We make drive components and sell them through dealers to builders of industrial robots, welding positioners and indexing tables.
They need a hollow-shaft precision gear reducer for waist and shoulder joints, which a dealer can stock and exchange as one ready-set unit.

1. Volume is 3,000 a year, at a middle price. Accuracy comes before the last saving.
2. The ratio is 36.58 from input gear to output, with the case fixed. Rated output is 295 N m at 15 rpm, for at most 10.1 N m at the input gear.
3. Acceleration brings 736 N m, and an emergency stop twice that.
4. The output carries the robot's arm: 8,820 N of thrust and a tilting moment of 980 N m, 1,960 at peak.
5. Backlash at the output is at most 1 minute of arc.
6. Life is 6,000 hours at rated torque and 15 rpm.
7. Cables need a clear passage of 38 mm along the axis.
8. Overall length is at most 110 mm and mass at most 12 kg. Nothing is wider than the host's pilot.
9. Host housing: pilot 181 mm, 9 mm long; twelve M6 bolts on 169 mm, heads on the output side; O-ring 152 x 2.5. The unit must come out of its pilot without levering.
10. Host input: a pinion drives our 82-tooth spur gear (module 1.5, 20 degrees), which lies 25 to 30 mm beyond the mounting face. A 6810 bearing of the host supports the input shaft's end, from 31.5 mm.
11. Output: a flat table on a 76 mm pilot, 12 mm deep, and eight M8 on 110 mm, clear of the M6 heads; a cable pipe on four M4 on 60 mm.
12. The host closes the input side and fills it with soft grease. None may leak at the output, in any position.
13. We have turning, milling, hobbing, broaching, round and flat grinding, presses, laser cutting, welding and heat treatment. Suppliers offer castings, forgings, sintered and moulded parts, extrusions, plating and bearings. We have no gear shaper, tooth grinder or form grinder, and won't buy one.

## Design

**1. What the joint asks for**

Rated torque needs 295 / 36.58 = 8.1 N m at the input gear before losses. The allowed 10.1 N m therefore demands 80% efficiency. The hardest case is the emergency stop, at 2 x 736 = 1,472 N m. One minute of arc is only 0.014 mm at a radius of 48 mm, so play near the output decides the layout.

**2. Put the ordinary gears where their play is divided**

- *Planetary gears throughout* lose on backlash. Without tooth grinding I thin each gear's teeth by 0.03 mm. One such mesh at a radius of 60 mm gives 0.06 / 60 rad, or 3.4 minutes.
- *A strain wave stage alone*, with the usual difference of two teeth, changes ratio in steps of a half. It gives 36.5, not 36.58, and needs a further gear pair to correct that.
- *A cycloidal last stage behind a spur stage* wins. The same 0.06 mm at a planet radius of 19.5 mm is 10.6 minutes, but the last stage divides it by 52, to 0.2.

The cable passage sets the spur stage. A tube of 43 mm bore and 50 mm outside needs a large sun: 57 teeth of module 1. Two planets of 39 teeth stand 48 mm off the axis. The ratio is 1 + 52 x 39 / 57 = 36.58.

**3. Pins, lobes and two discs**

Fifty-two pins of 4 mm lie on a 142 mm circle. Discs with 51 lobes orbit by 1 mm and creep back one lobe an orbit.

At 295 N m each disc carries 147.5 N m. Per crank, this gives 147.5 / 0.096 = 1.5 kN from the turning couple and 147.5 / (2 x 0.051) = 1.45 kN from the orbit. Together they make about 3 kN on a needle cage, or 15 kN at an emergency stop, against a static rating of 27 kN. A single disc would double that and overload the cage, so there are two, half a turn apart.

The discs are 12.9 mm thick in a 26 mm band. They are carburised, because the needles run directly in their bores.

**4. Two cranks, held at both ends**

Each crank runs in two tapered roller bearings, one in each half of the carrier. Three cranks would lower the loads, but would add a crank, a planet and four bearings to every unit and need new posts. They would also need a thicker output flange, as one of the eight M8 holes, 18 mm deep, would always break through the 15.5 mm floor of a crank bore. I take two, and get the life from a wider pin band.

In a 20 mm band, with needles of 8 mm, the eight crank bearings as a set would last only 4,450 hours. In 26 mm the needles are 11 mm long and carry (11 / 8)^(7/9) = 1.28 times as much, so the four cages last 6,700 x 1.28^(10/3) = 15,300 hours. The discs stand further apart, which loads the tapered bearings 1% more, and those four last 10,400. Together this gives (15,300^(-9/8) + 10,400^(-9/8))^(-8/9) = 6,700 hours. The price is 6 mm of length, 1 kg and up to 30% more lobe grinding.

The cups are pressed in. Play of 0.01 mm at 48 mm would be 0.7 minutes of arc, most of the allowance. A graded shim and a circlip set the preload of each crank's bearings.

**5. Carry the arm beside the pins**

Two angular contact ball bearings, 130 x 153 x 12, straddle the pin band. Their centres are 38 mm apart. Back to back at 40 degrees, their load lines meet the axis 38 + 142 x tan 40 = 157 mm apart; face to face it would be 81. The wider base resists tilting better. Their rings also hold the pins and discs endways.

The carrier is a flange with four posts, closed by an end plate with six M8 screws and two dowels. The posts stand 1.5 mm inside the discs' windows, which leaves 0.5 mm at full orbit. A main shim under the end plate's collar sets the preload, so a dealer has nothing to adjust.

**6. Getting the hob to the sun**

A one-piece sun and input wheel would need a gear shaper, as a hob can't reach the sun beside the wheel. So the wheel is separate, pressed on a 51 mm seat with 0.05 mm interference and keyed by two flats. It goes on after the planets, which it would otherwise block.

The tube runs in a 6710 bearing in the end plate. A 6810 there would break into the circlip grooves of the crank bores; the 6710 leaves 1.3 mm.

**7. Iron case, sealed output**

An aluminium case would save about 2 kg, which the 12 kg limit doesn't require. Over a 40 K rise it would open the pin circle about 0.06 mm more than the steel discs grow, against 0.002 mm of flank clearance. Ductile iron stays close to steel.

A 140 x 155 x 10 lip seal closes the gap round the output flange, and the lower crank bores are blind. The flange's 50 mm centre bore stays open for the cables, so the host's cable pipe must seal it. Every unit brings a flat gasket to go under that pipe's flange, loose in its box and so not in the model: 0.5 mm fibre sheet, 75 mm outside and 51 mm inside, with four 4.5 mm holes on 60 mm. The joint must be leak-tested along with the lip seal. The output face stands 7 mm proud, 1 mm above the M6 heads. Two M5 threads push the case out of its pilot. The unit has no wiring or hoses of its own; the host's cables pass through the tube.

**8. How each piece is made**

- **Case:** sand-cast ductile iron, turned and drilled. One broach cuts all 52 grooves, so both bearing seats are wider than the grooves. Seats and pilot are ground from the grooves.
- **Carrier and end plate:** forged 42CrMo4, turned and milled. They are then screwed together, ground, reamed and line-bored as a matched pair.
- **Discs:** forged 16MnCr5 rings, milled, carburised and ground. The lobe roots are relieved for the grinding wheel.
- **Cranks:** 16MnCr5 turned from bar, splined, carburised up to the neck and ground between centres.
- **Planets, tube with sun, wheel:** hobbed and carburised 16MnCr5. Timing holes keep both planets in phase with their cranks.
- **Pins:** cropped 100Cr6 wire, hardened, and ground centreless in grades.
- **Washers and shims:** spring steel strip, blanked or laser-cut, then ground.
- **Bought:** bearings, needle cages, seal, gasket, screws, dowels and circlips. The main bearings, tapered bearings and needle cages are built to order.

**9. Order of assembly**

1. Set the carrier on its output face. Fit the lower main bearing, the lower cups and the case.
2. Lower the first disc, then the two cranks with their cages, washers and cones.
3. Slide in the greased pins, then fit the second disc. Its 32 mm bores pass over the crank bearings.
4. Fit the second main bearing, main shim and dowels. Add the end plate, already carrying its bearing and the tube, and tighten the screws.
5. Press in the upper cups. Measure end play, then fit crank shims and circlips.
6. Fit the planets between their circlips.
7. Press on the wheel, with an anvil through the discs' 48 mm clear opening backing the tube. Fit the lip seal.

For service the wheel, the planets and the six M8 screws come off first, then two M5 screws jack the end plate off its dowels.

**10. Check against the brief**

| Need | Verdict |
|---|---|
| 3,000 a year, middle price | Not costed. Lobe grinding is estimated at up to 99 minutes a disc, about 9,900 machine hours a year: the main cost risk. A year has 8,760 hours, so this takes at least two machines; the unit must be priced on that basis before release |
| Ratio 36.58 | Met |
| 295 N m from 10.1 N m | To be tested; needs 80% efficiency |
| 736 and 1,472 N m | To be tested. Needle cages 15 of 27 kN; tapered bearings an estimated 10 of 16 kN |
| Thrust and tilting | To be tested. At both peaks the ball contact is estimated to climb to at most 69 degrees, and the inner groove ends near 73 |
| Backlash 1 minute | To be tested; estimated at 0.8 |
| 6,000 hours | Met by estimate for the cranks: their eight bearings as a set come to 6,700 hours at unbroken rated load. Main bearing life must come from their maker; fatigue of the lobes, pins and gear teeth is still to be calculated |
| 38 mm passage | Met, 43 mm; the host's cable pipe has 2.5 mm a side for wall and play |
| 110 mm long, no wider than the pilot | Met, 104.5 and 181 mm |
| 12 kg | Met by estimate, about 11.3 kg |
| Host housing, input and output fits | Met in the sizes given; the table clears the M6 heads by 1 mm, so they can't have washers. The upper main bearing stands 2 mm beyond the mounting face, so the host's opening must be wider than 153 mm, yet narrow enough for its face to press on the O-ring, which lies between 153 and 159 mm. The brief doesn't give it: to be asked |
| Removal without levering | Met, two M5 jacking threads |
| No grease at the output | Missed by the unit alone: the centre bore is open until the host fits a sealed cable pipe. Lip seal and pipe joint to be tested |
| Ready-set unit; no gear shaper, tooth grinder or form grinder | Met for the shimmed preloads and the gears, which are hobbed and not ground. Not shown for the lobes: a trial must prove that our round or flat grinders can finish them; failing that, a grinding supplier must be found, as the brief lists none |

Other trade-offs: carrier halves don't interchange between units, and changing the preload later means pulling the wheel. One more point stays open: each disc has only 3.9 mm of rim outside its needle bores. Its stress and bending under the 15 kN of an emergency stop have to be worked out. If the rim falls short, smaller needle bores would thicken it, at a cost in bearing life.

design.py (build123d, millimetres) builds the pieces and their assembly, and ends with product, the parts list, where each made piece names the folder of its shop programs. Its other words: bodies: what moves as one, the first standing still; joins: how the copies of a body hold; joints: a tree, each at 0 in the pose drawn; flexible: thin and springy; loops: pins that close a linkage; couples: gears, screws, belts and cables; order: each copy with the way it comes from, and how far; show: about six seconds of the product at work; stands: false if it is held, hung or bolted down; mounted: what a wall, door or bench holds; part_of: the larger machine; carries: the load of its use; yearly: how many are made in a year; spec: the ratings, loads, sizes and flows of such a product; tolerances: datums, sizes and fits that matter, by piece.

FILE: design.py
"""Hollow-shaft two-stage cycloidal reducer (RV type, 27C frame), ratio 36.58, 295 N m.

The centre gear's sun turns two planets, each splined to a crankshaft. The cranks make two
discs of 51 lobes orbit in 52 pins, and pass the discs' slow turn to the carrier.
Heights (_Z, _TOP, _FOOT) run along the axis from the case's gear-side face toward the wheel.
"""

from math import acos, cos, degrees, hypot, pi, radians, sin, sqrt, tan

from build123d import *


# Fits
SEAT_FIT, HEAVY_FIT = 0.012, 0.025  # interference on the journals, tube and end plate, and in the case, the output carrier and all four cup seats
CENTRE_FIT = 0.02  # round the 6710; its C4 clearance takes this and the tube's fit together
EDGE, FINE_EDGE = 0.5, 0.3  # edge breaks and lead-ins, and those of teeth and small parts
CLIP_PLAY = 0.1  # a circlip's groove is this much wider than the clip
TAP_DRILL = {4: 3.3, 5: 4.2, 8: 6.8}
PITCH = {4: 0.7, 5: 0.8, 8: 1.25}
DRILL_POINT = 140

# Case
CASE_D, CASE_W = 181, 59
LAND_W, BODY_D = 9, 180  # the land on the gear side is the host's pilot, 181 h7; behind it the case is relieved
BOLTS, BOLT_CIRCLE, BOLT_HOLE = 12, 169, 6.6  # for M6, ISO 273 medium
JACK_M, JACK_DEPTH, JACK_HOLE = 5, 10, 5.5  # two jacking threads
RING_RECESS_D, RING_RECESS_DEPTH = 159, 2  # takes the host's O-ring, 152 x 2.5: squeezed 20%, 80% full
BAND_TOP, BAND_W, BAND_BORE = -10, 26, 142.6  # the grooved band between the bearings
BAND_FOOT = BAND_TOP - BAND_W
SEAL_BORE, SEAL_D, SEAL_W, SEAL_GRIP = 140, 155, 10, 0.25  # lip seal at the output end
SEAL_DEPTH, SEAL_MOUTH_D, SEAL_MOUTH_L = 10.4, 156, 1.5  # its housing to DIN 3760, with a lead-in of 18 degrees
SEAL_LEAD_D, SEAL_LEAD_L = 133, 6.5  # the shaft's lead-in to DIN 3760, 28 degrees
SEAL_FLOOR = SEAL_DEPTH - CASE_W

# Main bearings: angular contact, back to back; a size that bearing makers build to order for reducers
MAIN_D, MAIN_W = 153, 12
MAIN_BORE = 130
BALLS, BALL_D, BALL_CIRCLE = 53, 7, 142
OUTER_LIP_D, INNER_FACE_D = 148.6, 138
INNER_RIB_D = 140  # behind its face, the inner ring's rib rises to carry the balls' whole contact at the peak tilting moment
OUTER_RIB_D, INNER_LIP_D = 143, 135.4  # the outer rib keeps the pins in, the inner ring the discs
CAGE_RIM_D, CAGE_FOOT_D, CAGE_WALL = 147.4, 139.4, 1.3
# The shim under the end plate's collar sets the preload. Its grades, 0.6 to 1.45, cover two bearings that are each up to 0.25 narrow,
# and it leaves a ledge of the inner ring free for a puller
MAIN_SHIM_D, MAIN_SHIM_BORE, MAIN_SHIM_T = 136, 130.6, 0.8

# Cycloidal stage
# Backlash at the output, in minutes of arc: lobes and pins 0.4, needles 0.15, sun and planets 0.2, splines and cups none.
PINS, PIN_CIRCLE, PIN_D, PIN_L = 52, 142, 4, 25.8
PIN_FIT, PIN_EDGE = 0.002, 0.3  # pins are sorted in grades of 0.002 and matched to the broached grooves and ground flanks
LOBES = PINS - 1
THROW = 1
LOBE_SHIFT, LOBE_OFFSET = 0.075, 0.05  # off the generating radius and off the pin's: 0.025 at the tips, 0.002 on the flanks
FLANK_FROM, FLANK_ARCS = 42, 9  # the phase at which a flank turns from hollow to round; below it, it runs straight into the root
ROOT_R, ROOT_D = 1.85, 135.64  # the roots are relieved for the grinding wheel, and touch no pin
DISC_T, DISC_BORE = 12.9, 50  # the two bores leave 48 clear, for the anvil that backs the tube while the wheel is pressed on
DISC_Z = (BAND_TOP - BAND_W / 4, BAND_FOOT + BAND_W / 4)  # middle planes of the two discs
WINDOW_IN, WINDOW_OUT, WINDOW_X, WINDOW_Y, WINDOW_R = 33, 56.5, 8, 22, 7.5  # radii, the two straight sides, corners
POST_GAP = THROW + 0.5  # the posts stand this far inside the windows
JIG_D, JIG_R, MARK_D, MARK_R = 6.6, 45, 3, 62  # two holes that hold a disc for cutting, and the timing hole under a root

CRANKS, PRESSURE_ANGLE = 2, 20
MODULE, SUN_TEETH, PLANET_TEETH, BACKLASH = 1, 57, 39, 0.03  # each gear's teeth are thinned by BACKLASH
CRANK_R = MODULE * (SUN_TEETH + PLANET_TEETH) / 2
PLANET_Z, PLANET_W = 10.5, 6
# The timing holes are the datums from which throws, splines and teeth are cut; a planet goes on with its hole toward the crank's
TIMING_D, TIMING_DEPTH, PLANET_MARK_R, CRANK_MARK_R = 2, 2.5, 12, 3.8
WHEEL_MODULE, WHEEL_TEETH, WHEEL_TOP, WHEEL_W = 1.5, 82, 30, 5
RATIO = 1 + PINS * PLANET_TEETH / SUN_TEETH  # with the case fixed

# Ratings of the 27C frame, in N m and N. An emergency stop may bring twice the peak torque; the tilting moment is 980, at peak 1960.
RATED_TORQUE, PEAK_TORQUE, THRUST, EFFICIENCY = 295, 736, 8820, 0.8

# Carrier: end plate on the gear side, output flange with four posts behind
PLATE_D, PLATE_TOP = 138, 9.5
FACE_GAP = 0.5  # the carrier's faces stand back from the discs
PLATE_FOOT, FLANGE_TOP = BAND_TOP + FACE_GAP, BAND_FOOT - FACE_GAP
PLATE_COLLAR_Z, PLATE_EDGE = BAND_TOP + MAIN_W + MAIN_SHIM_T, 1
PLATE_BORE = 59
FLANGE_COLLAR_Z = BAND_FOOT - MAIN_W
FLANGE_PROUD, FLANGE_BORE = 7, 50  # the output face stands clear of the heads of the case's M6 bolts
FLANGE_FOOT = -CASE_W - FLANGE_PROUD
DISH_D, DISH_DEPTH = 60, 5  # grease room in the flange's inner face
PILOT_D, PILOT_DEPTH = 76, 12  # output pilot, H7
OUTPUT_HOLES, OUTPUT_CIRCLE, OUTPUT_M, OUTPUT_DEPTH = 8, 110, 8, 13
PIPE_HOLES, PIPE_CIRCLE, PIPE_M, PIPE_DEPTH = 4, 60, 4, 6  # for the host's cable pipe
POST_CIRCLE, POST_ANGLES = 90, (44, 68)  # two holes in each post, for six screws and two dowels
SCREW_M, SCREW_L, SCREW_HEAD_D, SCREW_KEY, SCREW_DEPTH = 8, 20, 13, 6, 12  # ISO 4762, class 12.9, at 42 N m with thread locker
SCREW_HOLE, SCREW_SINK_D, SCREW_SINK = 9, 14, 8.5
LIFT_M, LIFT_CIRCLE, LIFT_ANGLE = 5, 77, 120  # two jacking threads over the posts lift the end plate off its dowels
# The two halves are a matched pair: screwed together, their seats are ground, their dowel holes reamed and their crank bores line-bored.
DOWEL_D, DOWEL_L, DOWEL_HOLE = 8, 28, 7.98  # pressed into the posts; the end plate goes over them with H7 holes
DOWEL_DEPTH, DOWEL_HOLE_DEPTH, PULL_M, PULL_DEPTH = 10, 12, 5, 8  # ISO 8735: hardened, with a thread to pull it by

CENTRE_BORE, CENTRE_D, CENTRE_W = 50, 62, 6
TUBE_BORE, SHOULDER_D, SHOULDER_H, SEAT_L = 43, 55, 1.5, 7
TUBE_FOOT, SHOULDER_TOP = PLATE_TOP - SEAT_L, WHEEL_TOP + SHOULDER_H
TUBE_TOP, CENTRE_Z = SHOULDER_TOP + SEAT_L, PLATE_TOP - CENTRE_W
SHOULDER_R = 0.8
RELIEF_W, RELIEF_R, RELIEF_RAMP = 2.5, 0.5, 1.4  # the grinding wheel runs out in an undercut at each seat, after DIN 509 E
NECK_D, NECK_R = 54, 1  # the sun's cutter runs out here
SUN_FOOT, SUN_TOP = PLANET_Z, PLANET_Z + PLANET_W + FINE_EDGE
# A hob can't reach the sun beside the wheel, so the wheel is pressed on afterwards, over two flats
WHEEL_BORE, WHEEL_FIT, NECK_TOP = 51, 0.05, 22
WHEEL_HUB_D, WHEEL_HUB_FOOT = 62, 19.5
FLATS, FLATS_FOOT = 52, 19
SLOT_W, SLOT_R = FLATS + 0.2, 1  # across the wheel's hub, with a relief in each corner

# Crankshafts and their bearings
# Both kinds are built to order for reducers. At rated torque and 15 rpm a needle cage carries 2.3 kN and lasts 52,000 hours (the four: 15,300),
# a tapered bearing 1.7 kN and 35,600 hours (the four: 10,400); an emergency stop brings 15.3 and 10.4 kN.
JOURNAL_D, TAPER_D, TAPER_W, CUP_W = 14, 30, 12, 10
ECCENTRIC_D, NEEDLE_BORE, NEEDLE_PLAY = 23, 32, 0.002  # the needles' grade sets the play
CAGE_W, NEEDLES, NEEDLE_L = 12.8, 16, 11
CORE_D, WAIST_D, WAIST_W = 20.2, 19, 1.5  # what the two eccentrics share, and the groove between them
CRANK_FILLET = 0.5  # at every shoulder; the washers centre on its toe
CENTRE_DRILL, CENTRE_MOUTH, CENTRE_DEPTH = 1.6, 3.35, 3.5  # a centre hole in each end, DIN 332 A
WASHER_D, WASHER_BORE, WASHER_T = 28.5, 15.2, 1
CRANK_SHIM_D, CRANK_SHIM_BORE, CRANK_SHIM_T = 29.8, 24.6, 1  # ground to grade, 0.5 to 1.15; sets the preload
CRANK_FOOT = BAND_FOOT - WASHER_T - TAPER_W
JOURNAL_TOP = BAND_TOP + WASHER_T + TAPER_W
JOURNAL_END = JOURNAL_TOP - EDGE
CONE_ROOM_D, CONE_ROOM = 25, 1.5  # under the lower bearing
CUP_BAND, CUP_POSITION = "H6", 0.02  # size and position of the cup seats: no play round the smallest cup of ISO 492
CRANK_NECK_D, SPLINE_FOOT, CRANK_TOP = 10.6, PLANET_Z - 2, PLANET_Z + PLANET_W + 2.5
# With 26 teeth to the planet's 39, every second place on the spline is in time, and the others are half a tooth out, so that the second planet won't mesh.
SPLINE_MODULE, SPLINE_TEETH, SPLINE_ANGLE, SPLINE_SHIFT = 0.5, 26, 25, -0.1
SPLINE_TIP_D = SPLINE_MODULE * (SPLINE_TEETH + 2 + 2 * SPLINE_SHIFT)
SPLINE_ROOT_D = SPLINE_TIP_D - 4.5 * SPLINE_MODULE
HUB_TIP_D, HUB_ROOT_D, HUB_MOUTH_D = 12.3, 14.1, 13.2  # no play on the flanks: the planet's hard hub sizes the soft spline as it is pushed on
SHAFT_CLIP_T, SHAFT_GROOVE_D = 1, 13.4  # DIN 471, 14 x 1
BORE_CLIP_T, BORE_GROOVE_D = 1.2, 31.4  # DIN 472, 30 x 1.2
BORE_CLIP_Z = JOURNAL_TOP + CRANK_SHIM_T
SHAFT_CLIP_Z = (PLANET_Z - SHAFT_CLIP_T, PLANET_Z + PLANET_W)

CASE_TURN = -24
CARRIER_TURN = CASE_TURN - 3 * 360 / PINS
SUN_TURN = 360 / SUN_TEETH


def polar(r, angle):
    return r * cos(radians(angle)), r * sin(radians(angle))


def turned_by(spot, angle):
    (x, y), (c, s) = spot, polar(1, angle)
    return x * c - y * s, x * s + y * c


def around(circle, count, start=0):
    return [polar(circle / 2, start + k * 360 / count) for k in range(count)]


BOLT_SPOTS = around(BOLT_CIRCLE, BOLTS, 180 / BOLTS)
JACK_SPOTS = around(BOLT_CIRCLE, 2)
PIN_SPOTS = around(PIN_CIRCLE, PINS)
CRANK_SPOTS = around(2 * CRANK_R, CRANKS)
JIG_SPOTS, MARK_SPOT = around(2 * JIG_R, 2, 90), (0, MARK_R)
SCREW_SPOTS = [spot for angle in (*POST_ANGLES, 180 - POST_ANGLES[0]) for spot in around(POST_CIRCLE, 2, angle)]
DOWEL_SPOTS = around(POST_CIRCLE, 2, 180 - POST_ANGLES[1])
LIFT_SPOTS = around(LIFT_CIRCLE, 2, LIFT_ANGLE)
OUTPUT_SPOTS = around(OUTPUT_CIRCLE, OUTPUT_HOLES, 180 / OUTPUT_HOLES)
PIPE_SPOTS = around(PIPE_CIRCLE, PIPE_HOLES, 180 / PIPE_HOLES)


def section(corners):
    """Half a section for revolving about Z. A corner is (diameter, height) or (diameter, height, chamfer)."""
    with BuildSketch(Plane.XZ) as sketch:
        Polygon(*[(d / 2, z) for d, z in chamfered(corners)], align=None)
    return sketch.sketch


def chamfered(corners):
    """The corners as (diameter, height), each chamfer as its two ends."""
    points = []
    for k, (d, z, *edge) in enumerate(corners):
        if not edge:
            points.append((d, z))
            continue
        for other in (corners[k - 1], corners[(k + 1) % len(corners)]):
            share = edge[0] / hypot((other[0] - d) / 2, other[1] - z)
            points.append((d + (other[0] - d) * share, z + (other[1] - z) * share))
    return points


def corner_edge(part, d, z):
    """The round edge of a turned part at that diameter and height."""
    return part.edges().filter_by(GeomType.CIRCLE).sort_by_distance((d / 2, 0, z))[0]


def drilled_depth(m, depth):
    """A blind thread is drilled three pitches deeper than it is tapped."""
    return depth + 3 * PITCH[m]


def blind_hole(d, depth, m=None):
    """Section of a hole from z = 0 downward that ends in the drill's point; with m it is tapped."""
    core, floor = (TAP_DRILL[m], drilled_depth(m, depth)) if m else (d, depth)
    step = [(d, -depth), (core, -depth)] if m else []
    point = core / 2 / tan(radians(DRILL_POINT / 2))
    return section([(0, 0), (d + EDGE, 0), (d, -EDGE / 2), *step, (core, -floor), (0, -floor - point)])


def hole_tool(profile):
    with BuildPart() as tool:
        revolve(profile, Axis.Z)
    return tool.part


def through_hole(d, length, edge=EDGE / 2, steps=()):
    """A hole from z = 0 downward, both mouths chamfered. steps: further corners on the way, as (diameter, height)."""
    end = steps[-1][0] if steps else d
    return hole_tool(section([(0, 0), (d + 2 * edge, 0), (d, -edge), *steps, (end, edge - length), (end + 2 * edge, -length), (0, -length)]))


def half_tooth(r, module, teeth, angle, shift, thinning):
    """Half the angle that an involute tooth spans at radius r."""
    alpha, pitch_r = radians(angle), module * teeth / 2
    at_r = acos(min(1, pitch_r * cos(alpha) / r))
    thickness = module * (pi / 2 + 2 * shift * tan(alpha)) - thinning
    return degrees(thickness / (2 * pitch_r) + tan(alpha) - alpha - tan(at_r) + at_r)


def patterned(edges, count):
    """The face inside one pitch of an outline, repeated round Z."""
    face = Face(Wire([edge.rotate(Axis.Z, k * 360 / count) for k in range(count) for edge in edges]))
    return face if face.normal_at().Z > 0 else -face


def toothed(module, teeth, root_d, tip_d, angle=PRESSURE_ANGLE, shift=0, thinning=BACKLASH, foot=0.0):
    """Outline of involute teeth, one of them on +X. foot: the height of the fillet at the root."""
    radii = [root_d / 2 + foot + (tip_d / 2 - root_d / 2 - foot) * k / 2 for k in range(3)]
    flank = [(r, half_tooth(r, module, teeth, angle, shift, thinning)) for r in radii]
    toe = flank[0][1] + degrees(0.85 * foot / (root_d / 2))
    with BuildLine() as tooth:
        for side in (-1, 1):
            edge = ThreePointArc(*[polar(r, side * half) for r, half in flank])
            if foot:
                TangentArc(edge @ 0, polar(root_d / 2, side * toe), tangent=-(edge % 0))
        ThreePointArc(*[polar(tip_d / 2, side * flank[-1][1]) for side in (-1, 0, 1)])
        ThreePointArc(*[polar(root_d / 2, 180 / teeth + side * (180 / teeth - toe)) for side in (-1, 0, 1)])
    return patterned(tooth.edges(), teeth)


def tip_d(module, teeth):
    return module * (teeth + 2)


def tooth_gaps(outline, outside_d):
    """What the cutter takes out of a blank."""
    return Face(Wire.make_circle(outside_d / 2 + 1), [outline.outer_wire()])


def gear_gaps(module, teeth):
    outside = tip_d(module, teeth)
    return tooth_gaps(toothed(module, teeth, module * (teeth - 2.5), outside + 0.2, foot=0.3 * module), outside)


def hub_spline():
    return toothed(SPLINE_MODULE, SPLINE_TEETH, HUB_TIP_D, HUB_ROOT_D, SPLINE_ANGLE, SPLINE_SHIFT, thinning=0)


def lobe_point(phase, stock=0.0):
    """The disc's outline: a shortened epicycloid, offset by the pin. Phase 0 is the root on +Y, 180 the next tip, 360 the next root."""
    t, r = radians(phase / LOBES), PIN_CIRCLE / 2 - LOBE_SHIFT
    x, y = r * cos(t) - THROW * cos(PINS * t), r * sin(t) - THROW * sin(PINS * t)
    nx, ny = r * cos(t) - THROW * PINS * cos(PINS * t), r * sin(t) - THROW * PINS * sin(PINS * t)
    share = (PIN_D / 2 - LOBE_OFFSET - stock) / hypot(nx, ny)
    return -(y - share * ny), x - share * nx


def lobe_normal(phase):
    return tuple(b - a for a, b in zip(lobe_point(phase), lobe_point(phase, 1)))


def flank_foot(stock=0.0):
    """Where the straight foot of the flank meets the root's radius."""
    (x, y), (nx, ny) = lobe_point(FLANK_FROM, stock), lobe_normal(FLANK_FROM)
    rise = ROOT_D / 2 + ROOT_R - y
    run = -x * ny - rise * nx - sqrt(ROOT_R ** 2 - (rise * ny - x * nx) ** 2)
    return x + run * ny, y - run * nx


def lobe_outline(stock=0.0, start=FLANK_FROM):
    """One root and one lobe, anticlockwise, as arcs through three points and lines between two."""
    phases = [180 - (180 - start) * sin(pi / 2 * (1 - k / FLANK_ARCS)) for k in range(2 * FLANK_ARCS + 1)]
    points, (x, y) = [lobe_point(phase, stock) for phase in phases], flank_foot(stock)
    return [[(-x, y), (0, ROOT_D / 2), (x, y)], [(x, y), points[0]],
            *[points[k:k + 3] for k in range(0, 2 * FLANK_ARCS, 2)], [points[-1], turned_by((-x, y), 360 / LOBES)]]


def windows(inset=0.0):
    """The four windows of a disc; with an inset, the carrier's posts."""
    with BuildSketch() as sketch:
        Circle(WINDOW_OUT - inset)
        Circle(WINDOW_IN + inset, mode=Mode.SUBTRACT)
        Rectangle(2 * (WINDOW_X + inset), CASE_D, mode=Mode.SUBTRACT)
        Rectangle(CASE_D, 2 * (WINDOW_Y + inset), mode=Mode.SUBTRACT)
        fillet(sketch.vertices(), WINDOW_R - inset)
    return sketch.sketch


# Turned sections, as (diameter, height, chamfer)
MAIN_SEAT, MAIN_SPIGOT, PLATE_SPIGOT = MAIN_D - HEAVY_FIT, MAIN_BORE + HEAVY_FIT, MAIN_BORE + SEAT_FIT
CENTRE_SEAT, CUP_SEAT = CENTRE_D - CENTRE_FIT, TAPER_D - HEAVY_FIT
CASE_SECTION = [
    (CASE_D, 0, EDGE), (RING_RECESS_D, 0, EDGE / 2), (RING_RECESS_D, -RING_RECESS_DEPTH), (MAIN_SEAT, -RING_RECESS_DEPTH, EDGE),
    (MAIN_SEAT, BAND_TOP), (BAND_BORE, BAND_TOP), (BAND_BORE, BAND_FOOT), (MAIN_SEAT, BAND_FOOT),
    (MAIN_SEAT, SEAL_FLOOR, EDGE), (SEAL_D, SEAL_FLOOR), (SEAL_D, SEAL_MOUTH_L - CASE_W), (SEAL_MOUTH_D, -CASE_W),
    (BODY_D, -CASE_W, EDGE), (BODY_D, -LAND_W - EDGE), (CASE_D, -LAND_W)]
PLATE_SECTION = [
    (PLATE_D, PLATE_TOP, PLATE_EDGE), (CENTRE_SEAT, PLATE_TOP, EDGE), (CENTRE_SEAT, CENTRE_Z), (PLATE_BORE, CENTRE_Z),
    (PLATE_BORE, PLATE_FOOT, EDGE), (PLATE_SPIGOT, PLATE_FOOT, EDGE), (PLATE_SPIGOT, PLATE_COLLAR_Z), (PLATE_D, PLATE_COLLAR_Z)]
FLANGE_SECTION = [
    (MAIN_SPIGOT, FLANGE_TOP, EDGE), (DISH_D, FLANGE_TOP), (DISH_D, FLANGE_TOP - DISH_DEPTH, 2 * EDGE),
    (FLANGE_BORE, FLANGE_TOP - DISH_DEPTH, EDGE), (FLANGE_BORE, FLANGE_FOOT + PILOT_DEPTH, EDGE),
    (PILOT_D, FLANGE_FOOT + PILOT_DEPTH), (PILOT_D, FLANGE_FOOT, EDGE), (SEAL_LEAD_D, FLANGE_FOOT), (SEAL_BORE, FLANGE_FOOT + SEAL_LEAD_L),
    (SEAL_BORE, FLANGE_COLLAR_Z), (MAIN_SPIGOT, FLANGE_COLLAR_Z)]
SUN_D, WHEEL_D, PLANET_D = tip_d(MODULE, SUN_TEETH), tip_d(WHEEL_MODULE, WHEEL_TEETH), tip_d(MODULE, PLANET_TEETH)
TUBE_D, WHEEL_SEAT, WHEEL_FOOT = CENTRE_BORE + SEAT_FIT, WHEEL_BORE + WHEEL_FIT, WHEEL_TOP - WHEEL_W
RELIEFS = ((PLATE_TOP, -1), (SHOULDER_TOP, 1))  # the shoulder's height, and the way to the tube's end
CENTRE_SECTION = [
    (TUBE_BORE, TUBE_TOP, EDGE / 2), (TUBE_BORE, TUBE_FOOT, EDGE / 2), (TUBE_D, TUBE_FOOT, EDGE), (TUBE_D, PLATE_TOP),
    (NECK_D, PLATE_TOP), (SUN_D, SUN_FOOT), (SUN_D, SUN_TOP, FINE_EDGE), (NECK_D, SUN_TOP), (NECK_D, NECK_TOP),
    (WHEEL_SEAT, NECK_TOP), (WHEEL_SEAT, SHOULDER_TOP - 2 * EDGE), (TUBE_D, SHOULDER_TOP), (TUBE_D, TUBE_TOP, EDGE)]
WHEEL_SECTION = [
    (WHEEL_BORE, SHOULDER_TOP), (WHEEL_BORE, NECK_TOP + EDGE), (FLATS, NECK_TOP), (FLATS, WHEEL_HUB_FOOT),
    (WHEEL_HUB_D, WHEEL_HUB_FOOT, EDGE), (WHEEL_HUB_D, WHEEL_FOOT), (WHEEL_D, WHEEL_FOOT, FINE_EDGE), (WHEEL_D, WHEEL_TOP, FINE_EDGE),
    (SHOULDER_D, WHEEL_TOP), (SHOULDER_D, SHOULDER_TOP, FINE_EDGE)]
ROLLER_PIN_D = PIN_D - PIN_FIT
PIN_SECTION = [(0, 0), (ROLLER_PIN_D, 0, PIN_EDGE), (ROLLER_PIN_D, PIN_L, PIN_EDGE), (0, PIN_L)]
JOURNAL, RACE_D = JOURNAL_D + SEAT_FIT, ECCENTRIC_D - NEEDLE_PLAY
SHAFT_GROOVE_W = SHAFT_CLIP_T + CLIP_PLAY
SHAFT_GROOVE_Z = (PLANET_Z - SHAFT_GROOVE_W, PLANET_Z + PLANET_W)
ECCENTRIC_W = (BAND_W - WAIST_W) / 2
WAIST = (BAND_FOOT + ECCENTRIC_W, BAND_TOP - ECCENTRIC_W)
CRANK_SECTION = [
    (0, CRANK_FOOT), (JOURNAL, CRANK_FOOT, EDGE), (JOURNAL, BAND_FOOT), (CORE_D, BAND_FOOT),
    (CORE_D, WAIST[0]), (WAIST_D, WAIST[0]), (WAIST_D, WAIST[1]), (CORE_D, WAIST[1]), (CORE_D, BAND_TOP), (JOURNAL, BAND_TOP),
    (JOURNAL, JOURNAL_END, EDGE), (CRANK_NECK_D, JOURNAL_END), (CRANK_NECK_D, SPLINE_FOOT), (SPLINE_TIP_D, SPLINE_FOOT),
    *[corner for z in SHAFT_GROOVE_Z for corner in (
        (SPLINE_TIP_D, z), (SHAFT_GROOVE_D, z), (SHAFT_GROOVE_D, z + SHAFT_GROOVE_W), (SPLINE_TIP_D, z + SHAFT_GROOVE_W))],
    (SPLINE_TIP_D, CRANK_TOP, FINE_EDGE), (0, CRANK_TOP)]
PLANET_SECTION = [(0, 0), (PLANET_D, 0, FINE_EDGE), (PLANET_D, PLANET_W, FINE_EDGE), (0, PLANET_W)]
ECCENTRICS = ((THROW, WAIST[1]), (-THROW, BAND_FOOT))  # offset along Y, lower face


def make_case():
    groove = hole_tool(section([(0, 0), (PIN_D + 2 * FINE_EDGE, 0), (PIN_D, -FINE_EDGE), (PIN_D, -BAND_W), (0, -BAND_W)]))
    bolt_hole = through_hole(BOLT_HOLE, CASE_W)
    jack_hole = through_hole(JACK_M, CASE_W, steps=[(JACK_M, -JACK_DEPTH), (JACK_HOLE, -JACK_DEPTH)])
    with BuildPart() as case:
        revolve(section(CASE_SECTION), Axis.Z)
        for spots, tool, height in ((PIN_SPOTS, groove, BAND_TOP), (BOLT_SPOTS, bolt_hole, 0), (JACK_SPOTS, jack_hole, 0)):
            with Locations(*[(x, y, height) for x, y in spots]):
                add(tool, mode=Mode.SUBTRACT)
    return case.part


def make_output_carrier():
    cup_seat = hole_tool(section([
        (0, FLANGE_TOP), (TAPER_D + 2 * EDGE, FLANGE_TOP), (CUP_SEAT, FLANGE_TOP - EDGE), (CUP_SEAT, CRANK_FOOT),
        (CONE_ROOM_D, CRANK_FOOT), (CONE_ROOM_D, CRANK_FOOT - CONE_ROOM), (0, CRANK_FOOT - CONE_ROOM)]))
    screw_hole = hole_tool(blind_hole(SCREW_M, SCREW_DEPTH, SCREW_M))
    dowel_hole = hole_tool(blind_hole(DOWEL_HOLE, DOWEL_HOLE_DEPTH))
    output_hole = hole_tool(blind_hole(OUTPUT_M, OUTPUT_DEPTH, OUTPUT_M))
    pipe_hole = hole_tool(blind_hole(PIPE_M, PIPE_DEPTH, PIPE_M))
    posts = windows(POST_GAP)
    with BuildPart() as carrier:
        revolve(section(FLANGE_SECTION), Axis.Z)
        extrude(Pos(0, 0, FLANGE_TOP) * posts, amount=PLATE_FOOT - FLANGE_TOP, dir=(0, 0, 1))
        with Locations(*CRANK_SPOTS):
            add(cup_seat, mode=Mode.SUBTRACT)
        for spots, tool, height, flip in (
                (SCREW_SPOTS, screw_hole, PLATE_FOOT, 0), (DOWEL_SPOTS, dowel_hole, PLATE_FOOT, 0),
                (OUTPUT_SPOTS, output_hole, FLANGE_FOOT, 180), (PIPE_SPOTS, pipe_hole, FLANGE_FOOT + PILOT_DEPTH, 180)):
            with Locations(*[(x, y, height) for x, y in spots]):
                add(tool, rotation=(flip, 0, 0), mode=Mode.SUBTRACT)
    return carrier.part


def make_end_plate():
    """The cups are pressed in, as play round them would be backlash; each is pushed home through its shim until the circlip enters."""
    thick, groove_top = PLATE_TOP - PLATE_FOOT, BORE_CLIP_Z + BORE_CLIP_T - PLATE_TOP
    groove_foot = groove_top - BORE_CLIP_T - CLIP_PLAY
    cup_seat = through_hole(CUP_SEAT, thick, EDGE, [(CUP_SEAT, groove_top), (BORE_GROOVE_D, groove_top), (BORE_GROOVE_D, groove_foot), (CUP_SEAT, groove_foot)])
    screw_hole = through_hole(SCREW_SINK_D, thick, steps=[(SCREW_SINK_D, -SCREW_SINK), (SCREW_HOLE, -SCREW_SINK)])
    dowel_hole, lift_hole = through_hole(DOWEL_D, thick, EDGE), through_hole(LIFT_M, thick)
    with BuildPart() as plate:
        revolve(section(PLATE_SECTION), Axis.Z)
        for spots, tool in ((CRANK_SPOTS, cup_seat), (SCREW_SPOTS, screw_hole), (DOWEL_SPOTS, dowel_hole), (LIFT_SPOTS, lift_hole)):
            with Locations(*[(x, y, PLATE_TOP) for x, y in spots]):
                add(tool, mode=Mode.SUBTRACT)
    return plate.part


def make_cycloid_disc():
    with BuildLine() as lobe:
        for points in lobe_outline():
            ThreePointArc(*points) if len(points) == 3 else Line(*points)
    outline, openings, needle_bore = patterned(lobe.edges(), LOBES), windows(), through_hole(NEEDLE_BORE, DISC_T, EDGE)
    with BuildPart() as disc:
        with BuildSketch(Plane.XY.offset(-DISC_T / 2)):
            add(outline)
            Circle(DISC_BORE / 2, mode=Mode.SUBTRACT)
            add(openings, mode=Mode.SUBTRACT)
            with Locations(*JIG_SPOTS):
                Circle(JIG_D / 2, mode=Mode.SUBTRACT)
            with Locations(MARK_SPOT):
                Circle(MARK_D / 2, mode=Mode.SUBTRACT)
        extrude(amount=DISC_T)
        with Locations(*[(x, y, DISC_T / 2) for x, y in CRANK_SPOTS]):
            add(needle_bore, mode=Mode.SUBTRACT)
    return disc.part


def make_crankshaft():
    spline = toothed(SPLINE_MODULE, SPLINE_TEETH, SPLINE_ROOT_D, SPLINE_TIP_D + 0.1, SPLINE_ANGLE, SPLINE_SHIFT, 0, 0.3 * SPLINE_MODULE)
    gaps = tooth_gaps(spline, SPLINE_TIP_D)
    with BuildPart() as crank:
        revolve(section(CRANK_SECTION), Axis.Z)
        for d, heights in ((JOURNAL, (BAND_FOOT, BAND_TOP)), (WAIST_D, WAIST), (CRANK_NECK_D, (JOURNAL_END, SPLINE_FOOT))):
            fillet([corner_edge(crank, d, z) for z in heights], CRANK_FILLET)
        for (offset, foot), outer_face in zip(ECCENTRICS, (BAND_TOP, BAND_FOOT)):
            with BuildSketch(Plane.XY.offset(foot)):
                with Locations((0, offset)):
                    Circle(RACE_D / 2)
            extrude(amount=ECCENTRIC_W)
            chamfer(corner_edge(crank, RACE_D + 2, outer_face), FINE_EDGE)
        extrude(Pos(0, 0, SPLINE_FOOT) * gaps, amount=CRANK_TOP - SPLINE_FOOT, dir=(0, 0, 1), mode=Mode.SUBTRACT)
        with Locations((-CRANK_MARK_R, 0, CRANK_TOP)):
            Hole(TIMING_D / 2, TIMING_DEPTH)
        with Locations(Pos(0, 0, CRANK_TOP), Pos(0, 0, CRANK_FOOT) * Rot(180, 0, 0)):
            CounterSinkHole(CENTRE_DRILL / 2, CENTRE_MOUTH / 2, CENTRE_DEPTH, counter_sink_angle=60)
    return crank.part


def make_planet_gear():
    gaps, spline = gear_gaps(MODULE, PLANET_TEETH), hub_spline()
    with BuildPart() as planet:
        revolve(section(PLANET_SECTION), Axis.Z)
        extrude(gaps, amount=PLANET_W, dir=(0, 0, 1), mode=Mode.SUBTRACT)
        extrude(spline, amount=PLANET_W, dir=(0, 0, 1), mode=Mode.SUBTRACT)
        revolve(section([(0, 0), (HUB_MOUTH_D, 0), (HUB_MOUTH_D - 2, 1), (0, 1)]), Axis.Z, mode=Mode.SUBTRACT)
        with Locations((-PLANET_MARK_R, 0, PLANET_W)):
            Hole(TIMING_D / 2)
    return planet.part


def make_centre_gear():
    sun_gaps = gear_gaps(MODULE, SUN_TEETH)
    with BuildPart() as gear:
        revolve(section(CENTRE_SECTION), Axis.Z)
        fillet(corner_edge(gear, NECK_D, SUN_TOP), NECK_R)
        for shoulder, way in RELIEFS:
            with BuildSketch(Plane.XZ):
                with BuildLine():
                    seat, floor = TUBE_D / 2, TUBE_D / 2 - RELIEF_R
                    ramp = Polyline((seat, shoulder), (seat, shoulder + way * RELIEF_W), (floor, shoulder + way * (RELIEF_W - RELIEF_RAMP)), (floor, shoulder + way * RELIEF_R))
                    TangentArc(ramp @ 1, ramp @ 0, tangent=(0, -way))
                make_face()
            revolve(axis=Axis.Z, mode=Mode.SUBTRACT)
        extrude(Pos(0, 0, PLATE_TOP) * sun_gaps, amount=SUN_TOP + NECK_R - PLATE_TOP, dir=(0, 0, 1), mode=Mode.SUBTRACT)
        with BuildSketch(Plane.XY.offset(FLATS_FOOT)):
            Circle(SUN_D / 2)
            Rectangle(SUN_D + 2, FLATS, mode=Mode.SUBTRACT)
        extrude(amount=NECK_TOP - FLATS_FOOT, mode=Mode.SUBTRACT)
    return gear.part


def make_centre_wheel():
    gaps = gear_gaps(WHEEL_MODULE, WHEEL_TEETH)
    with BuildPart() as wheel:
        revolve(section(WHEEL_SECTION), Axis.Z)
        fillet([corner_edge(wheel, WHEEL_HUB_D, WHEEL_FOOT), corner_edge(wheel, SHOULDER_D, WHEEL_TOP)], SHOULDER_R)
        extrude(Pos(0, 0, WHEEL_FOOT) * gaps, amount=WHEEL_W, dir=(0, 0, 1), mode=Mode.SUBTRACT)
        with BuildSketch(Plane.YZ):
            with Locations((0, NECK_TOP)):
                Rectangle(SLOT_W, WHEEL_W, align=(Align.CENTER, Align.MAX))
            with Locations(*[(side * (SLOT_W / 2 - SLOT_R), NECK_TOP) for side in (-1, 1)]):
                Circle(SLOT_R)
        extrude(amount=WHEEL_HUB_D, both=True, mode=Mode.SUBTRACT)
    return wheel.part


def make_ring_pin():
    with BuildPart() as pin:
        revolve(section(PIN_SECTION), Axis.Z)
    return pin.part


def flat_ring(outside, bore, thickness):
    with BuildPart() as ring:
        with BuildSketch():
            Circle(outside / 2)
            Circle(bore / 2, mode=Mode.SUBTRACT)
        extrude(amount=thickness)
    return ring.part


def make_crank_washer():
    return flat_ring(WASHER_D, WASHER_BORE, WASHER_T)


def make_crank_shim():
    return flat_ring(CRANK_SHIM_D, CRANK_SHIM_BORE, CRANK_SHIM_T)


def make_main_shim():
    return flat_ring(MAIN_SHIM_D, MAIN_SHIM_BORE, MAIN_SHIM_T)


# Bought pieces

def raceway():
    with BuildSketch(Plane.XZ) as sketch:
        with Locations((BALL_CIRCLE / 2, MAIN_W / 2)):
            Circle(BALL_D / 2 + 0.01)
    return sketch.sketch


def make_main_outer_ring():
    with BuildPart() as ring:
        revolve(section([
            (MAIN_D, 0, EDGE), (MAIN_D, MAIN_W, EDGE), (OUTER_LIP_D, MAIN_W), (OUTER_LIP_D, MAIN_W / 2),
            (OUTER_RIB_D, MAIN_W / 2), (OUTER_RIB_D, 0)]), Axis.Z)
        revolve(raceway(), Axis.Z, mode=Mode.SUBTRACT)
    return ring.part


def make_main_inner_ring():
    with BuildPart() as ring:
        revolve(section([
            (MAIN_BORE, 0, EDGE), (INNER_LIP_D, 0), (INNER_LIP_D, MAIN_W / 2), (INNER_RIB_D, MAIN_W / 2),
            (INNER_RIB_D, MAIN_W, (INNER_RIB_D - INNER_FACE_D) / 2), (MAIN_BORE, MAIN_W, EDGE)]), Axis.Z)
        revolve(raceway(), Axis.Z, mode=Mode.SUBTRACT)
    return ring.part


def make_main_ball_cage():
    """The balls in their conical cage, as one set that turns with the inner ring"""
    foot, rim, bend = EDGE, MAIN_W - FINE_EDGE, (MAIN_W - BALL_D) / 2
    with BuildPart() as cage:
        revolve(section([
            (CAGE_FOOT_D, foot), (CAGE_FOOT_D, bend), (CAGE_RIM_D, MAIN_W - bend), (CAGE_RIM_D, rim),
            (CAGE_RIM_D - 2 * CAGE_WALL, rim), (CAGE_RIM_D - 2 * CAGE_WALL, MAIN_W - bend),
            (CAGE_FOOT_D - 2 * CAGE_WALL, bend), (CAGE_FOOT_D - 2 * CAGE_WALL, foot)]), Axis.Z)
        with Locations((0, 0, MAIN_W / 2)):
            with PolarLocations(BALL_CIRCLE / 2, BALLS):
                Sphere(BALL_D / 2, rotation=(0, -60, 0))
    return cage.part


CUP_SMALL_D, CUP_LARGE_D, ROLLERS, ROLLER_D, ROLLER_L = 24.2, 28.4, 14, 4, 8.5  # inside the tapered bearing


def make_taper_cup():
    """Its back face lies on z = 0."""
    with BuildPart() as cup:
        revolve(section([(TAPER_D, 0, FINE_EDGE), (TAPER_D, CUP_W), (CUP_LARGE_D, CUP_W), (CUP_SMALL_D, 0)]), Axis.Z)
    return cup.part


def make_taper_cone():
    """The cone with its rollers; its back face lies on z = TAPER_W."""
    lean = degrees(acos(CUP_W / hypot(CUP_W, (CUP_LARGE_D - CUP_SMALL_D) / 2)))
    track = (CUP_SMALL_D + CUP_LARGE_D) / 4 - (ROLLER_D / 2 + 0.01) / cos(radians(lean))
    small, large = (d - 2 * ROLLER_D + 0.2 for d in (CUP_SMALL_D, CUP_LARGE_D))
    with BuildPart() as cone:
        revolve(section([
            (JOURNAL_D, EDGE), (small, EDGE), (large, CUP_W), (CUP_SMALL_D, CUP_W), (CUP_SMALL_D, TAPER_W), (JOURNAL_D, TAPER_W, FINE_EDGE)]), Axis.Z)
        with Locations((0, 0, CUP_W / 2 + 0.4)):
            with PolarLocations(track + 0.4 * tan(radians(lean)), ROLLERS):
                Cylinder(ROLLER_D / 2, ROLLER_L, rotation=(0, lean, 0))
    return cone.part


def make_needle_cage():
    track, needle = (NEEDLE_BORE + ECCENTRIC_D) / 2, (NEEDLE_BORE - ECCENTRIC_D) / 2
    with BuildPart() as cage:
        with BuildSketch():
            Circle(track / 2 + needle / 4)
            Circle(track / 2 - needle / 4, mode=Mode.SUBTRACT)
        extrude(amount=CAGE_W / 2, both=True)
        with PolarLocations(track / 2, NEEDLES):
            Cylinder(needle / 2, NEEDLE_L)
    return cage.part


CENTRE_SPLIT_D = 54.5  # the inner ring's outside; balls and cage are part of the outer ring


def make_centre_inner_ring():
    return flat_ring(CENTRE_SPLIT_D, CENTRE_BORE, CENTRE_W)


def make_centre_outer_ring():
    with BuildPart() as ring:
        bore = CENTRE_SPLIT_D + 0.1
        revolve(section([(bore, 0), (CENTRE_D, 0, FINE_EDGE), (CENTRE_D, CENTRE_W, FINE_EDGE), (bore, CENTRE_W)]), Axis.Z)
    return ring.part


def make_lip_seal():
    """Its back lies on z = 0; the sprung lip points to the grease. Lip and rim are drawn into what they press on."""
    lip, rim, wall = SEAL_BORE - 2 * SEAL_GRIP, SEAL_D + 2 * SEAL_GRIP, 1.6
    with BuildPart() as seal:
        revolve(section([
            (rim, 0, EDGE), (rim, SEAL_W, EDGE), (SEAL_D - 2 * wall, SEAL_W), (SEAL_D - 2 * wall, wall), (lip + 5, wall),
            (lip + 4, SEAL_W - 1), (lip + 2, SEAL_W - 1), (lip, SEAL_W - 2.2), (lip + 2, 3), (SEAL_BORE + 0.2, 0)]), Axis.Z)
        with BuildSketch(Plane.XZ):
            with Locations((lip / 2 + 2.6, SEAL_W - 2.5)):
                Circle(0.9)
        revolve(axis=Axis.Z)
    return seal.part


def make_carrier_screw():
    with BuildPart() as screw:
        revolve(section([(0, SCREW_M), (SCREW_HEAD_D, SCREW_M, 0.7), (SCREW_HEAD_D, 0), (SCREW_M, 0), (SCREW_M, -SCREW_L, 0.6), (0, -SCREW_L)]), Axis.Z)
        with BuildSketch(Plane.XY.offset(SCREW_M)):
            RegularPolygon(SCREW_KEY / 2, 6, major_radius=False)
        extrude(amount=-4.4, mode=Mode.SUBTRACT)
    return screw.part


def make_dowel():
    thread = hole_tool(blind_hole(PULL_M, PULL_DEPTH, PULL_M))
    with BuildPart() as dowel:
        revolve(section([(0, 0), (DOWEL_D, 0, 1), (DOWEL_D, DOWEL_L, EDGE), (0, DOWEL_L)]), Axis.Z)
        with Locations((0, 0, DOWEL_L)):
            add(thread, mode=Mode.SUBTRACT)
    return dowel.part


def circlip(groove_d, beam, lug, eye, thickness):
    """An open ring with two eyes, as it sits in its groove. beam and lug: its widths, outward (+) or inward (-)."""
    edge_r = groove_d / 2
    eye_r, spread = edge_r + lug / 2, degrees((abs(lug) / 2 + 0.5) / (edge_r + lug / 2))
    with BuildPart() as clip:
        with BuildSketch():
            Circle(max(edge_r, edge_r + beam))
            Circle(min(edge_r, edge_r + beam), mode=Mode.SUBTRACT)
            Polygon((0, 0), polar(groove_d, -spread), polar(groove_d, spread), align=None, mode=Mode.SUBTRACT)
            with Locations(polar(eye_r, spread), polar(eye_r, -spread)):
                Circle(abs(lug) / 2 - 0.1)
                Circle(eye / 2, mode=Mode.SUBTRACT)
        extrude(amount=thickness)
    return clip.part


def make_shaft_circlip():
    return circlip(SHAFT_GROOVE_D, 2.1, 3.5, 1.7, SHAFT_CLIP_T)


def make_bore_circlip():
    return circlip(BORE_GROOVE_D, -3, -4.8, 2, BORE_CLIP_T)

# Frames: the pieces' Z is the axis, which points to the front (-y)
AXIS = Pos(0, 0, CASE_D / 2) * Rot(90, 0, 0)
CASE = AXIS * Rot(0, 0, CASE_TURN)
CARRIER = AXIS * Rot(0, 0, CARRIER_TURN)
CRANK = [CARRIER * Pos(x, y) for x, y in CRANK_SPOTS]
DISC = [CARRIER * Pos(0, offset, z) for (offset, _), z in zip(ECCENTRICS, DISC_Z)]
FLIP = Rot(180, 0, 0)
MAIN = [Pos(0, 0, BAND_TOP), Pos(0, 0, BAND_FOOT) * FLIP]
TAPER = [crank * place for place in (Pos(0, 0, CRANK_FOOT), Pos(0, 0, JOURNAL_TOP) * FLIP) for crank in CRANK]

if __name__ == "__main__":
    disc, crankshaft, planet, pin = make_cycloid_disc(), make_crankshaft(), make_planet_gear(), make_ring_pin()
    washer, crank_shim, needle_cage = make_crank_washer(), make_crank_shim(), make_needle_cage()
    outer_ring, inner_ring, ball_cage = make_main_outer_ring(), make_main_inner_ring(), make_main_ball_cage()
    cup, cone, screw, dowel = make_taper_cup(), make_taper_cone(), make_carrier_screw(), make_dowel()
    shaft_clip, bore_clip = make_shaft_circlip(), make_bore_circlip()
    assembly = Compound(children=[
        CASE * make_case(),  # Case-1
        *[CASE * Pos(x, y, BAND_FOOT + (BAND_W - PIN_L) / 2) * pin for x, y in PIN_SPOTS],  # Ring pin
        CASE * Pos(0, 0, SEAL_FLOOR - SEAL_W) * make_lip_seal(),  # Lip seal-1
        *[CASE * place * outer_ring for place in MAIN],  # Main bearing outer ring
        *[CARRIER * place * ball_cage for place in MAIN],  # Main bearing ball cage
        *[CARRIER * place * inner_ring for place in MAIN],  # Main bearing inner ring
        CARRIER * make_output_carrier(),  # Output carrier-1
        CARRIER * Pos(0, 0, BAND_TOP + MAIN_W) * make_main_shim(),  # Main shim-1
        CARRIER * make_end_plate(),  # End plate-1
        *[CARRIER * Pos(x, y, PLATE_TOP - SCREW_SINK) * screw for x, y in SCREW_SPOTS],  # Carrier screw
        *[CARRIER * Pos(x, y, PLATE_FOOT - DOWEL_DEPTH) * dowel for x, y in DOWEL_SPOTS],  # Dowel
        DISC[0] * disc,  # Cycloid disc-1
        DISC[1] * Rot(0, 0, 180) * disc,  # Cycloid disc-2
        *[frame * Pos(x, y) * needle_cage for frame in DISC for x, y in CRANK_SPOTS],  # Needle cage
        *[crank * crankshaft for crank in CRANK],  # Crankshaft
        *[crank * Pos(0, 0, z) * washer for z in (BAND_FOOT - WASHER_T, BAND_TOP) for crank in CRANK],  # Crank washer
        *[place * cup for place in TAPER],  # Taper bearing cup
        *[place * cone for place in TAPER],  # Taper bearing cone
        *[crank * Pos(0, 0, JOURNAL_TOP) * crank_shim for crank in CRANK],  # Crank shim
        *[crank * Pos(0, 0, BORE_CLIP_Z) * Rot(0, 0, 90) * bore_clip for crank in CRANK],  # Bore circlip
        *[crank * Pos(0, 0, PLANET_Z) * planet for crank in CRANK],  # Planet gear
        *[crank * Pos(0, 0, z) * shaft_clip for z in SHAFT_CLIP_Z for crank in CRANK],  # Shaft circlip
        CARRIER * Pos(0, 0, CENTRE_Z) * make_centre_outer_ring(),  # Centre bearing outer ring-1
        CARRIER * Pos(0, 0, CENTRE_Z) * make_centre_inner_ring(),  # Centre bearing inner ring-1
        CARRIER * Rot(0, 0, SUN_TURN) * make_centre_gear(),  # Centre gear-1
        CARRIER * Rot(0, 0, SUN_TURN) * make_centre_wheel(),  # Centre wheel-1
    ])


def copies(piece, *numbers):
    return [f"{piece}-{n}" for n in numbers]


def point(frame, x=0, y=0, z=0):
    return [round(v, 4) for v in (frame * Pos(x, y, z)).position]


FRONT, BACK = [0, -1, 0], [0, 1, 0]
CASE_IRON, TEMPERED, CARBURISED = "ductile iron", "alloy steel 42CrMo4", "case-hardening steel 16MnCr5"
MAIN_BEARING = f"angular contact ball bearing {MAIN_BORE} x {MAIN_D} x {MAIN_W}, 40 degrees"
TAPER_BEARING = f"tapered roller bearing {JOURNAL_D} x {TAPER_D} x {TAPER_W}, C 15.7 kN, C0 16 kN"
NEEDLE_BEARING = f"needle roller bearing cage K{ECCENTRIC_D}x{NEEDLE_BORE}x13, C 24 kN, C0 27 kN"
CENTRE_BEARING = f"ball bearing 6710 C4, {CENTRE_BORE} x {CENTRE_D} x {CENTRE_W}"
RING_PINS = copies("Ring pin", *range(1, PINS + 1))
CARRIER_SCREWS = copies("Carrier screw", *range(1, len(SCREW_SPOTS) + 1))


def bought(name, grams, material="bearing steel 100Cr6", finish="polished steel"):
    return {"bought": name, "material": material, "finish": finish, "grams": grams}


def made(folder, material):
    return {"folder": folder, "material": material, "finish": "polished steel"}


def put(names, way=FRONT, travel=70):
    return {"put": names, "from": way, "travel": travel}


def main_bearing(n):
    return [f"Main bearing {part}-{n}" for part in ("outer ring", "ball cage", "inner ring")]


def crank_group(n):
    """A crankshaft is fitted out on the bench, so that no pressing force passes through its rollers."""
    steps = [put([f"{piece}-{k}"], way, 45) for piece, upper, lower in (("Needle cage", n, n + 2), ("Crank washer", n + 2, n), ("Taper bearing cone", n + 2, n))
             for k, way in ((upper, FRONT), (lower, BACK))]
    return {"group": f"crank {n}", "steps": [{"put": [f"Crankshaft-{n}"]}, *steps]}


def plate_group():
    """The end plate takes its bearing and the tube on the bench, where an anvil reaches the inner ring and the balls stay unloaded."""
    bearing = ["Centre bearing outer ring-1", "Centre bearing inner ring-1"]
    return {"group": "end plate", "steps": [{"put": ["End plate-1"]}, put(bearing, FRONT, 30), put(["Centre gear-1"], FRONT, 30)]}


def cup_seats(z):
    return {"features": [{"at": [round(x, 4), round(y, 4), z], "size": CUP_BAND, "position": CUP_POSITION} for x, y in CRANK_SPOTS]}


def crank_set(n):
    return [f"Crankshaft-{n}", f"Planet gear-{n}", *[c for piece in ("Crank washer", "Taper bearing cone", "Shaft circlip") for c in copies(piece, n, n + 2)]]


product = {
    "name": "Hollow-shaft cycloidal reducer, 27C frame",
    "yearly": 3000,
    "part_of": "industrial robot",
    "stands": False,
    "mounted": ["Case-1"],
    "pieces": {
        "Case": made("case", CASE_IRON),
        "Output carrier": made("output_carrier", TEMPERED),
        "End plate": made("end_plate", TEMPERED),
        "Cycloid disc": made("cycloid_disc", CARBURISED),
        "Crankshaft": made("crankshaft", CARBURISED),
        "Planet gear": made("planet_gear", CARBURISED),
        "Centre gear": made("centre_gear", CARBURISED),
        "Centre wheel": made("centre_wheel", CARBURISED),
        "Ring pin": made("ring_pin", "bearing steel 100Cr6"),
        "Crank washer": made("crank_washer", "spring steel"),
        "Crank shim": made("crank_shim", "spring steel"),
        "Main shim": made("main_shim", "spring steel"),
        "Main bearing outer ring": bought(MAIN_BEARING, 130),
        "Main bearing ball cage": bought(MAIN_BEARING, 85),
        "Main bearing inner ring": bought(MAIN_BEARING, 125),
        "Taper bearing cup": bought(TAPER_BEARING, 13),
        "Taper bearing cone": bought(TAPER_BEARING, 26),
        "Needle cage": bought(NEEDLE_BEARING, 26),
        "Centre bearing outer ring": bought(CENTRE_BEARING, 22),
        "Centre bearing inner ring": bought(CENTRE_BEARING, 14),
        "Lip seal": bought(f"rotary shaft seal TC {SEAL_BORE} x {SEAL_D} x {SEAL_W}", 45, "rubber FKM", "black rubber"),
        "Carrier screw": {"bought": f"ISO4762 M{SCREW_M}x{SCREW_L} 12.9", "finish": "blackened steel"},
        "Dowel": {**bought(f"hardened dowel pin ISO 8735 {DOWEL_D} x {DOWEL_L}", 9.5),
                  "threads": [{"male": False, "d": PULL_M, "pitch": PITCH[PULL_M], "from": [0, 0, DOWEL_L], "to": [0, 0, DOWEL_L - PULL_DEPTH]}]},
        "Shaft circlip": {**bought("circlip DIN 471 14x1", 0.6, "spring steel", "blackened steel"), "flexible": True},
        "Bore circlip": {**bought("circlip DIN 472 30x1.2", 2, "spring steel", "blackened steel"), "flexible": True},
    },
    "bodies": {
        "case": ["Case-1"],
        "carrier": [
            "Output carrier-1", "End plate-1", "Main shim-1", "Centre bearing outer ring-1", *CARRIER_SCREWS,
            *copies("Taper bearing cup", 1, 2, 3, 4),
            *[c for piece in ("Dowel", "Crank shim", "Bore circlip", "Main bearing inner ring", "Main bearing ball cage") for c in copies(piece, 1, 2)]],
        "centre gear": ["Centre gear-1", "Centre wheel-1", "Centre bearing inner ring-1"],
        "crank 1": crank_set(1),
        "crank 2": crank_set(2),
        "disc 1": ["Cycloid disc-1", *copies("Needle cage", 1, 2)],
        "disc 2": ["Cycloid disc-2", *copies("Needle cage", 3, 4)],
    },
    "joins": [
        *[[ring, "Case-1", "press"] for ring in copies("Main bearing outer ring", 1, 2)],
        ["Lip seal-1", "Case-1", "press"],
        ["Main bearing inner ring-1", "End plate-1", "press"],
        ["Main bearing inner ring-2", "Output carrier-1", "press"],
        *[[dowel, "Output carrier-1", "press"] for dowel in copies("Dowel", 1, 2)],
        *[[cup, "Output carrier-1", "press"] for cup in copies("Taper bearing cup", 1, 2)],
        *[[cup, "End plate-1", "press"] for cup in copies("Taper bearing cup", 3, 4)],
        *[[cone, f"Crankshaft-{n}", "press"] for n in (1, 2) for cone in copies("Taper bearing cone", n, n + 2)],
        *[[clip, f"Crankshaft-{n}", "snap"] for n in (1, 2) for clip in copies("Shaft circlip", n, n + 2)],
        *[[clip, "End plate-1", "snap"] for clip in copies("Bore circlip", 1, 2)],
        ["Centre bearing outer ring-1", "End plate-1", "press"],
        ["Centre bearing inner ring-1", "Centre gear-1", "press"],
        ["Centre wheel-1", "Centre gear-1", "press"],
    ],
    "joints": [
        {"name": "output", "type": "hinge", "on": "case", "moves": "carrier", "at": point(AXIS, z=BAND_TOP - BAND_W / 2), "axis": FRONT},
        # The centre gear runs in the carrier, so "input" is its turn against the carrier; against the case it turns RATIO times the output.
        {"name": "input", "type": "hinge", "on": "carrier", "moves": "centre gear", "at": point(AXIS, z=CENTRE_Z + CENTRE_W / 2), "axis": FRONT},
        *[{"name": f"crank {n}", "type": "hinge", "on": "carrier", "moves": f"crank {n}", "at": point(CRANK[n - 1], z=BAND_TOP - BAND_W / 2), "axis": FRONT} for n in (1, 2)],
        *[{"name": f"disc {n}", "type": "hinge", "on": "crank 1", "moves": f"disc {n}", "at": point(DISC[n - 1], *CRANK_SPOTS[0]), "axis": FRONT} for n in (1, 2)],
    ],
    "loops": [{"between": [f"disc {n}", "crank 2"], "at": point(DISC[n - 1], *CRANK_SPOTS[1]), "axis": FRONT} for n in (1, 2)],
    "couples": [
        *[{"follows": f"crank {n}", "drive": "input", "ratio": -SUN_TEETH / PLANET_TEETH, "between": [f"Planet gear-{n}", "Centre gear-1"]} for n in (1, 2)],
        {"follows": "output", "drive": "crank 1", "ratio": -1 / PINS, "between": ["Cycloid disc-1", "Ring pin-11"]},
    ],
    "order": [
        {"put": ["Output carrier-1"]},
        put(main_bearing(2)),  # each main bearing goes in whole, as its balls are snapped between its rings
        put(copies("Taper bearing cup", 1, 2)),
        put(["Case-1"]),
        put(["Cycloid disc-2"]),
        *[step for n in (1, 2) for step in (crank_group(n), put([f"@crank {n}"]))],
        put(RING_PINS),  # greased; the lower disc, which the cranks locate, keeps each pin upright in its groove
        put(["Cycloid disc-1"]),
        put(main_bearing(1)),
        put(["Main shim-1"]),
        put(copies("Dowel", 1, 2)),
        plate_group(),
        put(["@end plate"]),
        put(CARRIER_SCREWS),
        put(copies("Taper bearing cup", 3, 4)),  # 2 kN at most; stopped just short, so that the crank's end play gives the shim's grade
        put(copies("Crank shim", 1, 2)),
        put(copies("Bore circlip", 1, 2)),
        put(copies("Shaft circlip", 1, 2)),
        put(copies("Planet gear", 1, 2)),
        put(copies("Shaft circlip", 3, 4)),
        put(["Centre wheel-1"], FRONT, 30),  # about 4.5 kN; an anvil of 47.5 comes up through the output bore and the discs, under the tube's foot
        put(["Lip seal-1"], BACK, 30),
    ],
    "show": [
        {"move": {"input": 360}, "seconds": 1.5, "steady": True},
        {"move": {"input": 90 * (RATIO - 1)}, "seconds": 2.5},
        {"move": {"input": 0}, "seconds": 2.5},
    ],
    "tolerances": {
        "Output carrier": cup_seats(CRANK_FOOT + CUP_W / 2),
        "End plate": cup_seats(JOURNAL_TOP - CUP_W / 2),
        "together": [["Output carrier", "End plate"]],  # the dowel holes are reamed through both halves, which then stay a pair
    },
    "carries": [{"on": ["Output carrier-1"], "newtons": THRUST, "way": FRONT}],
    "spec": {
        "size": [CASE_D, TUBE_TOP - FLANGE_FOOT, CASE_D],
        "grams": 11300,
        "mates": [["Case-1", f"PCD {BOLT_CIRCLE}"], ["Output carrier-1", f"PCD {OUTPUT_CIRCLE}"]],
        "loads": [{"joint": "output", "newton_metres": PEAK_TORQUE}],
        # The motor and its pinion are the host's; "rated" is the torque that they must bring to the centre gear.
        "work": [{"drive": "input", "by": "motor", "out": "output", "travel": round(360 / (RATIO - 1), 1),
                  "newtons": 1000 * RATED_TORQUE, "rated": round(1000 * RATED_TORQUE / RATIO / EFFICIENCY, -2)}],
    },
}
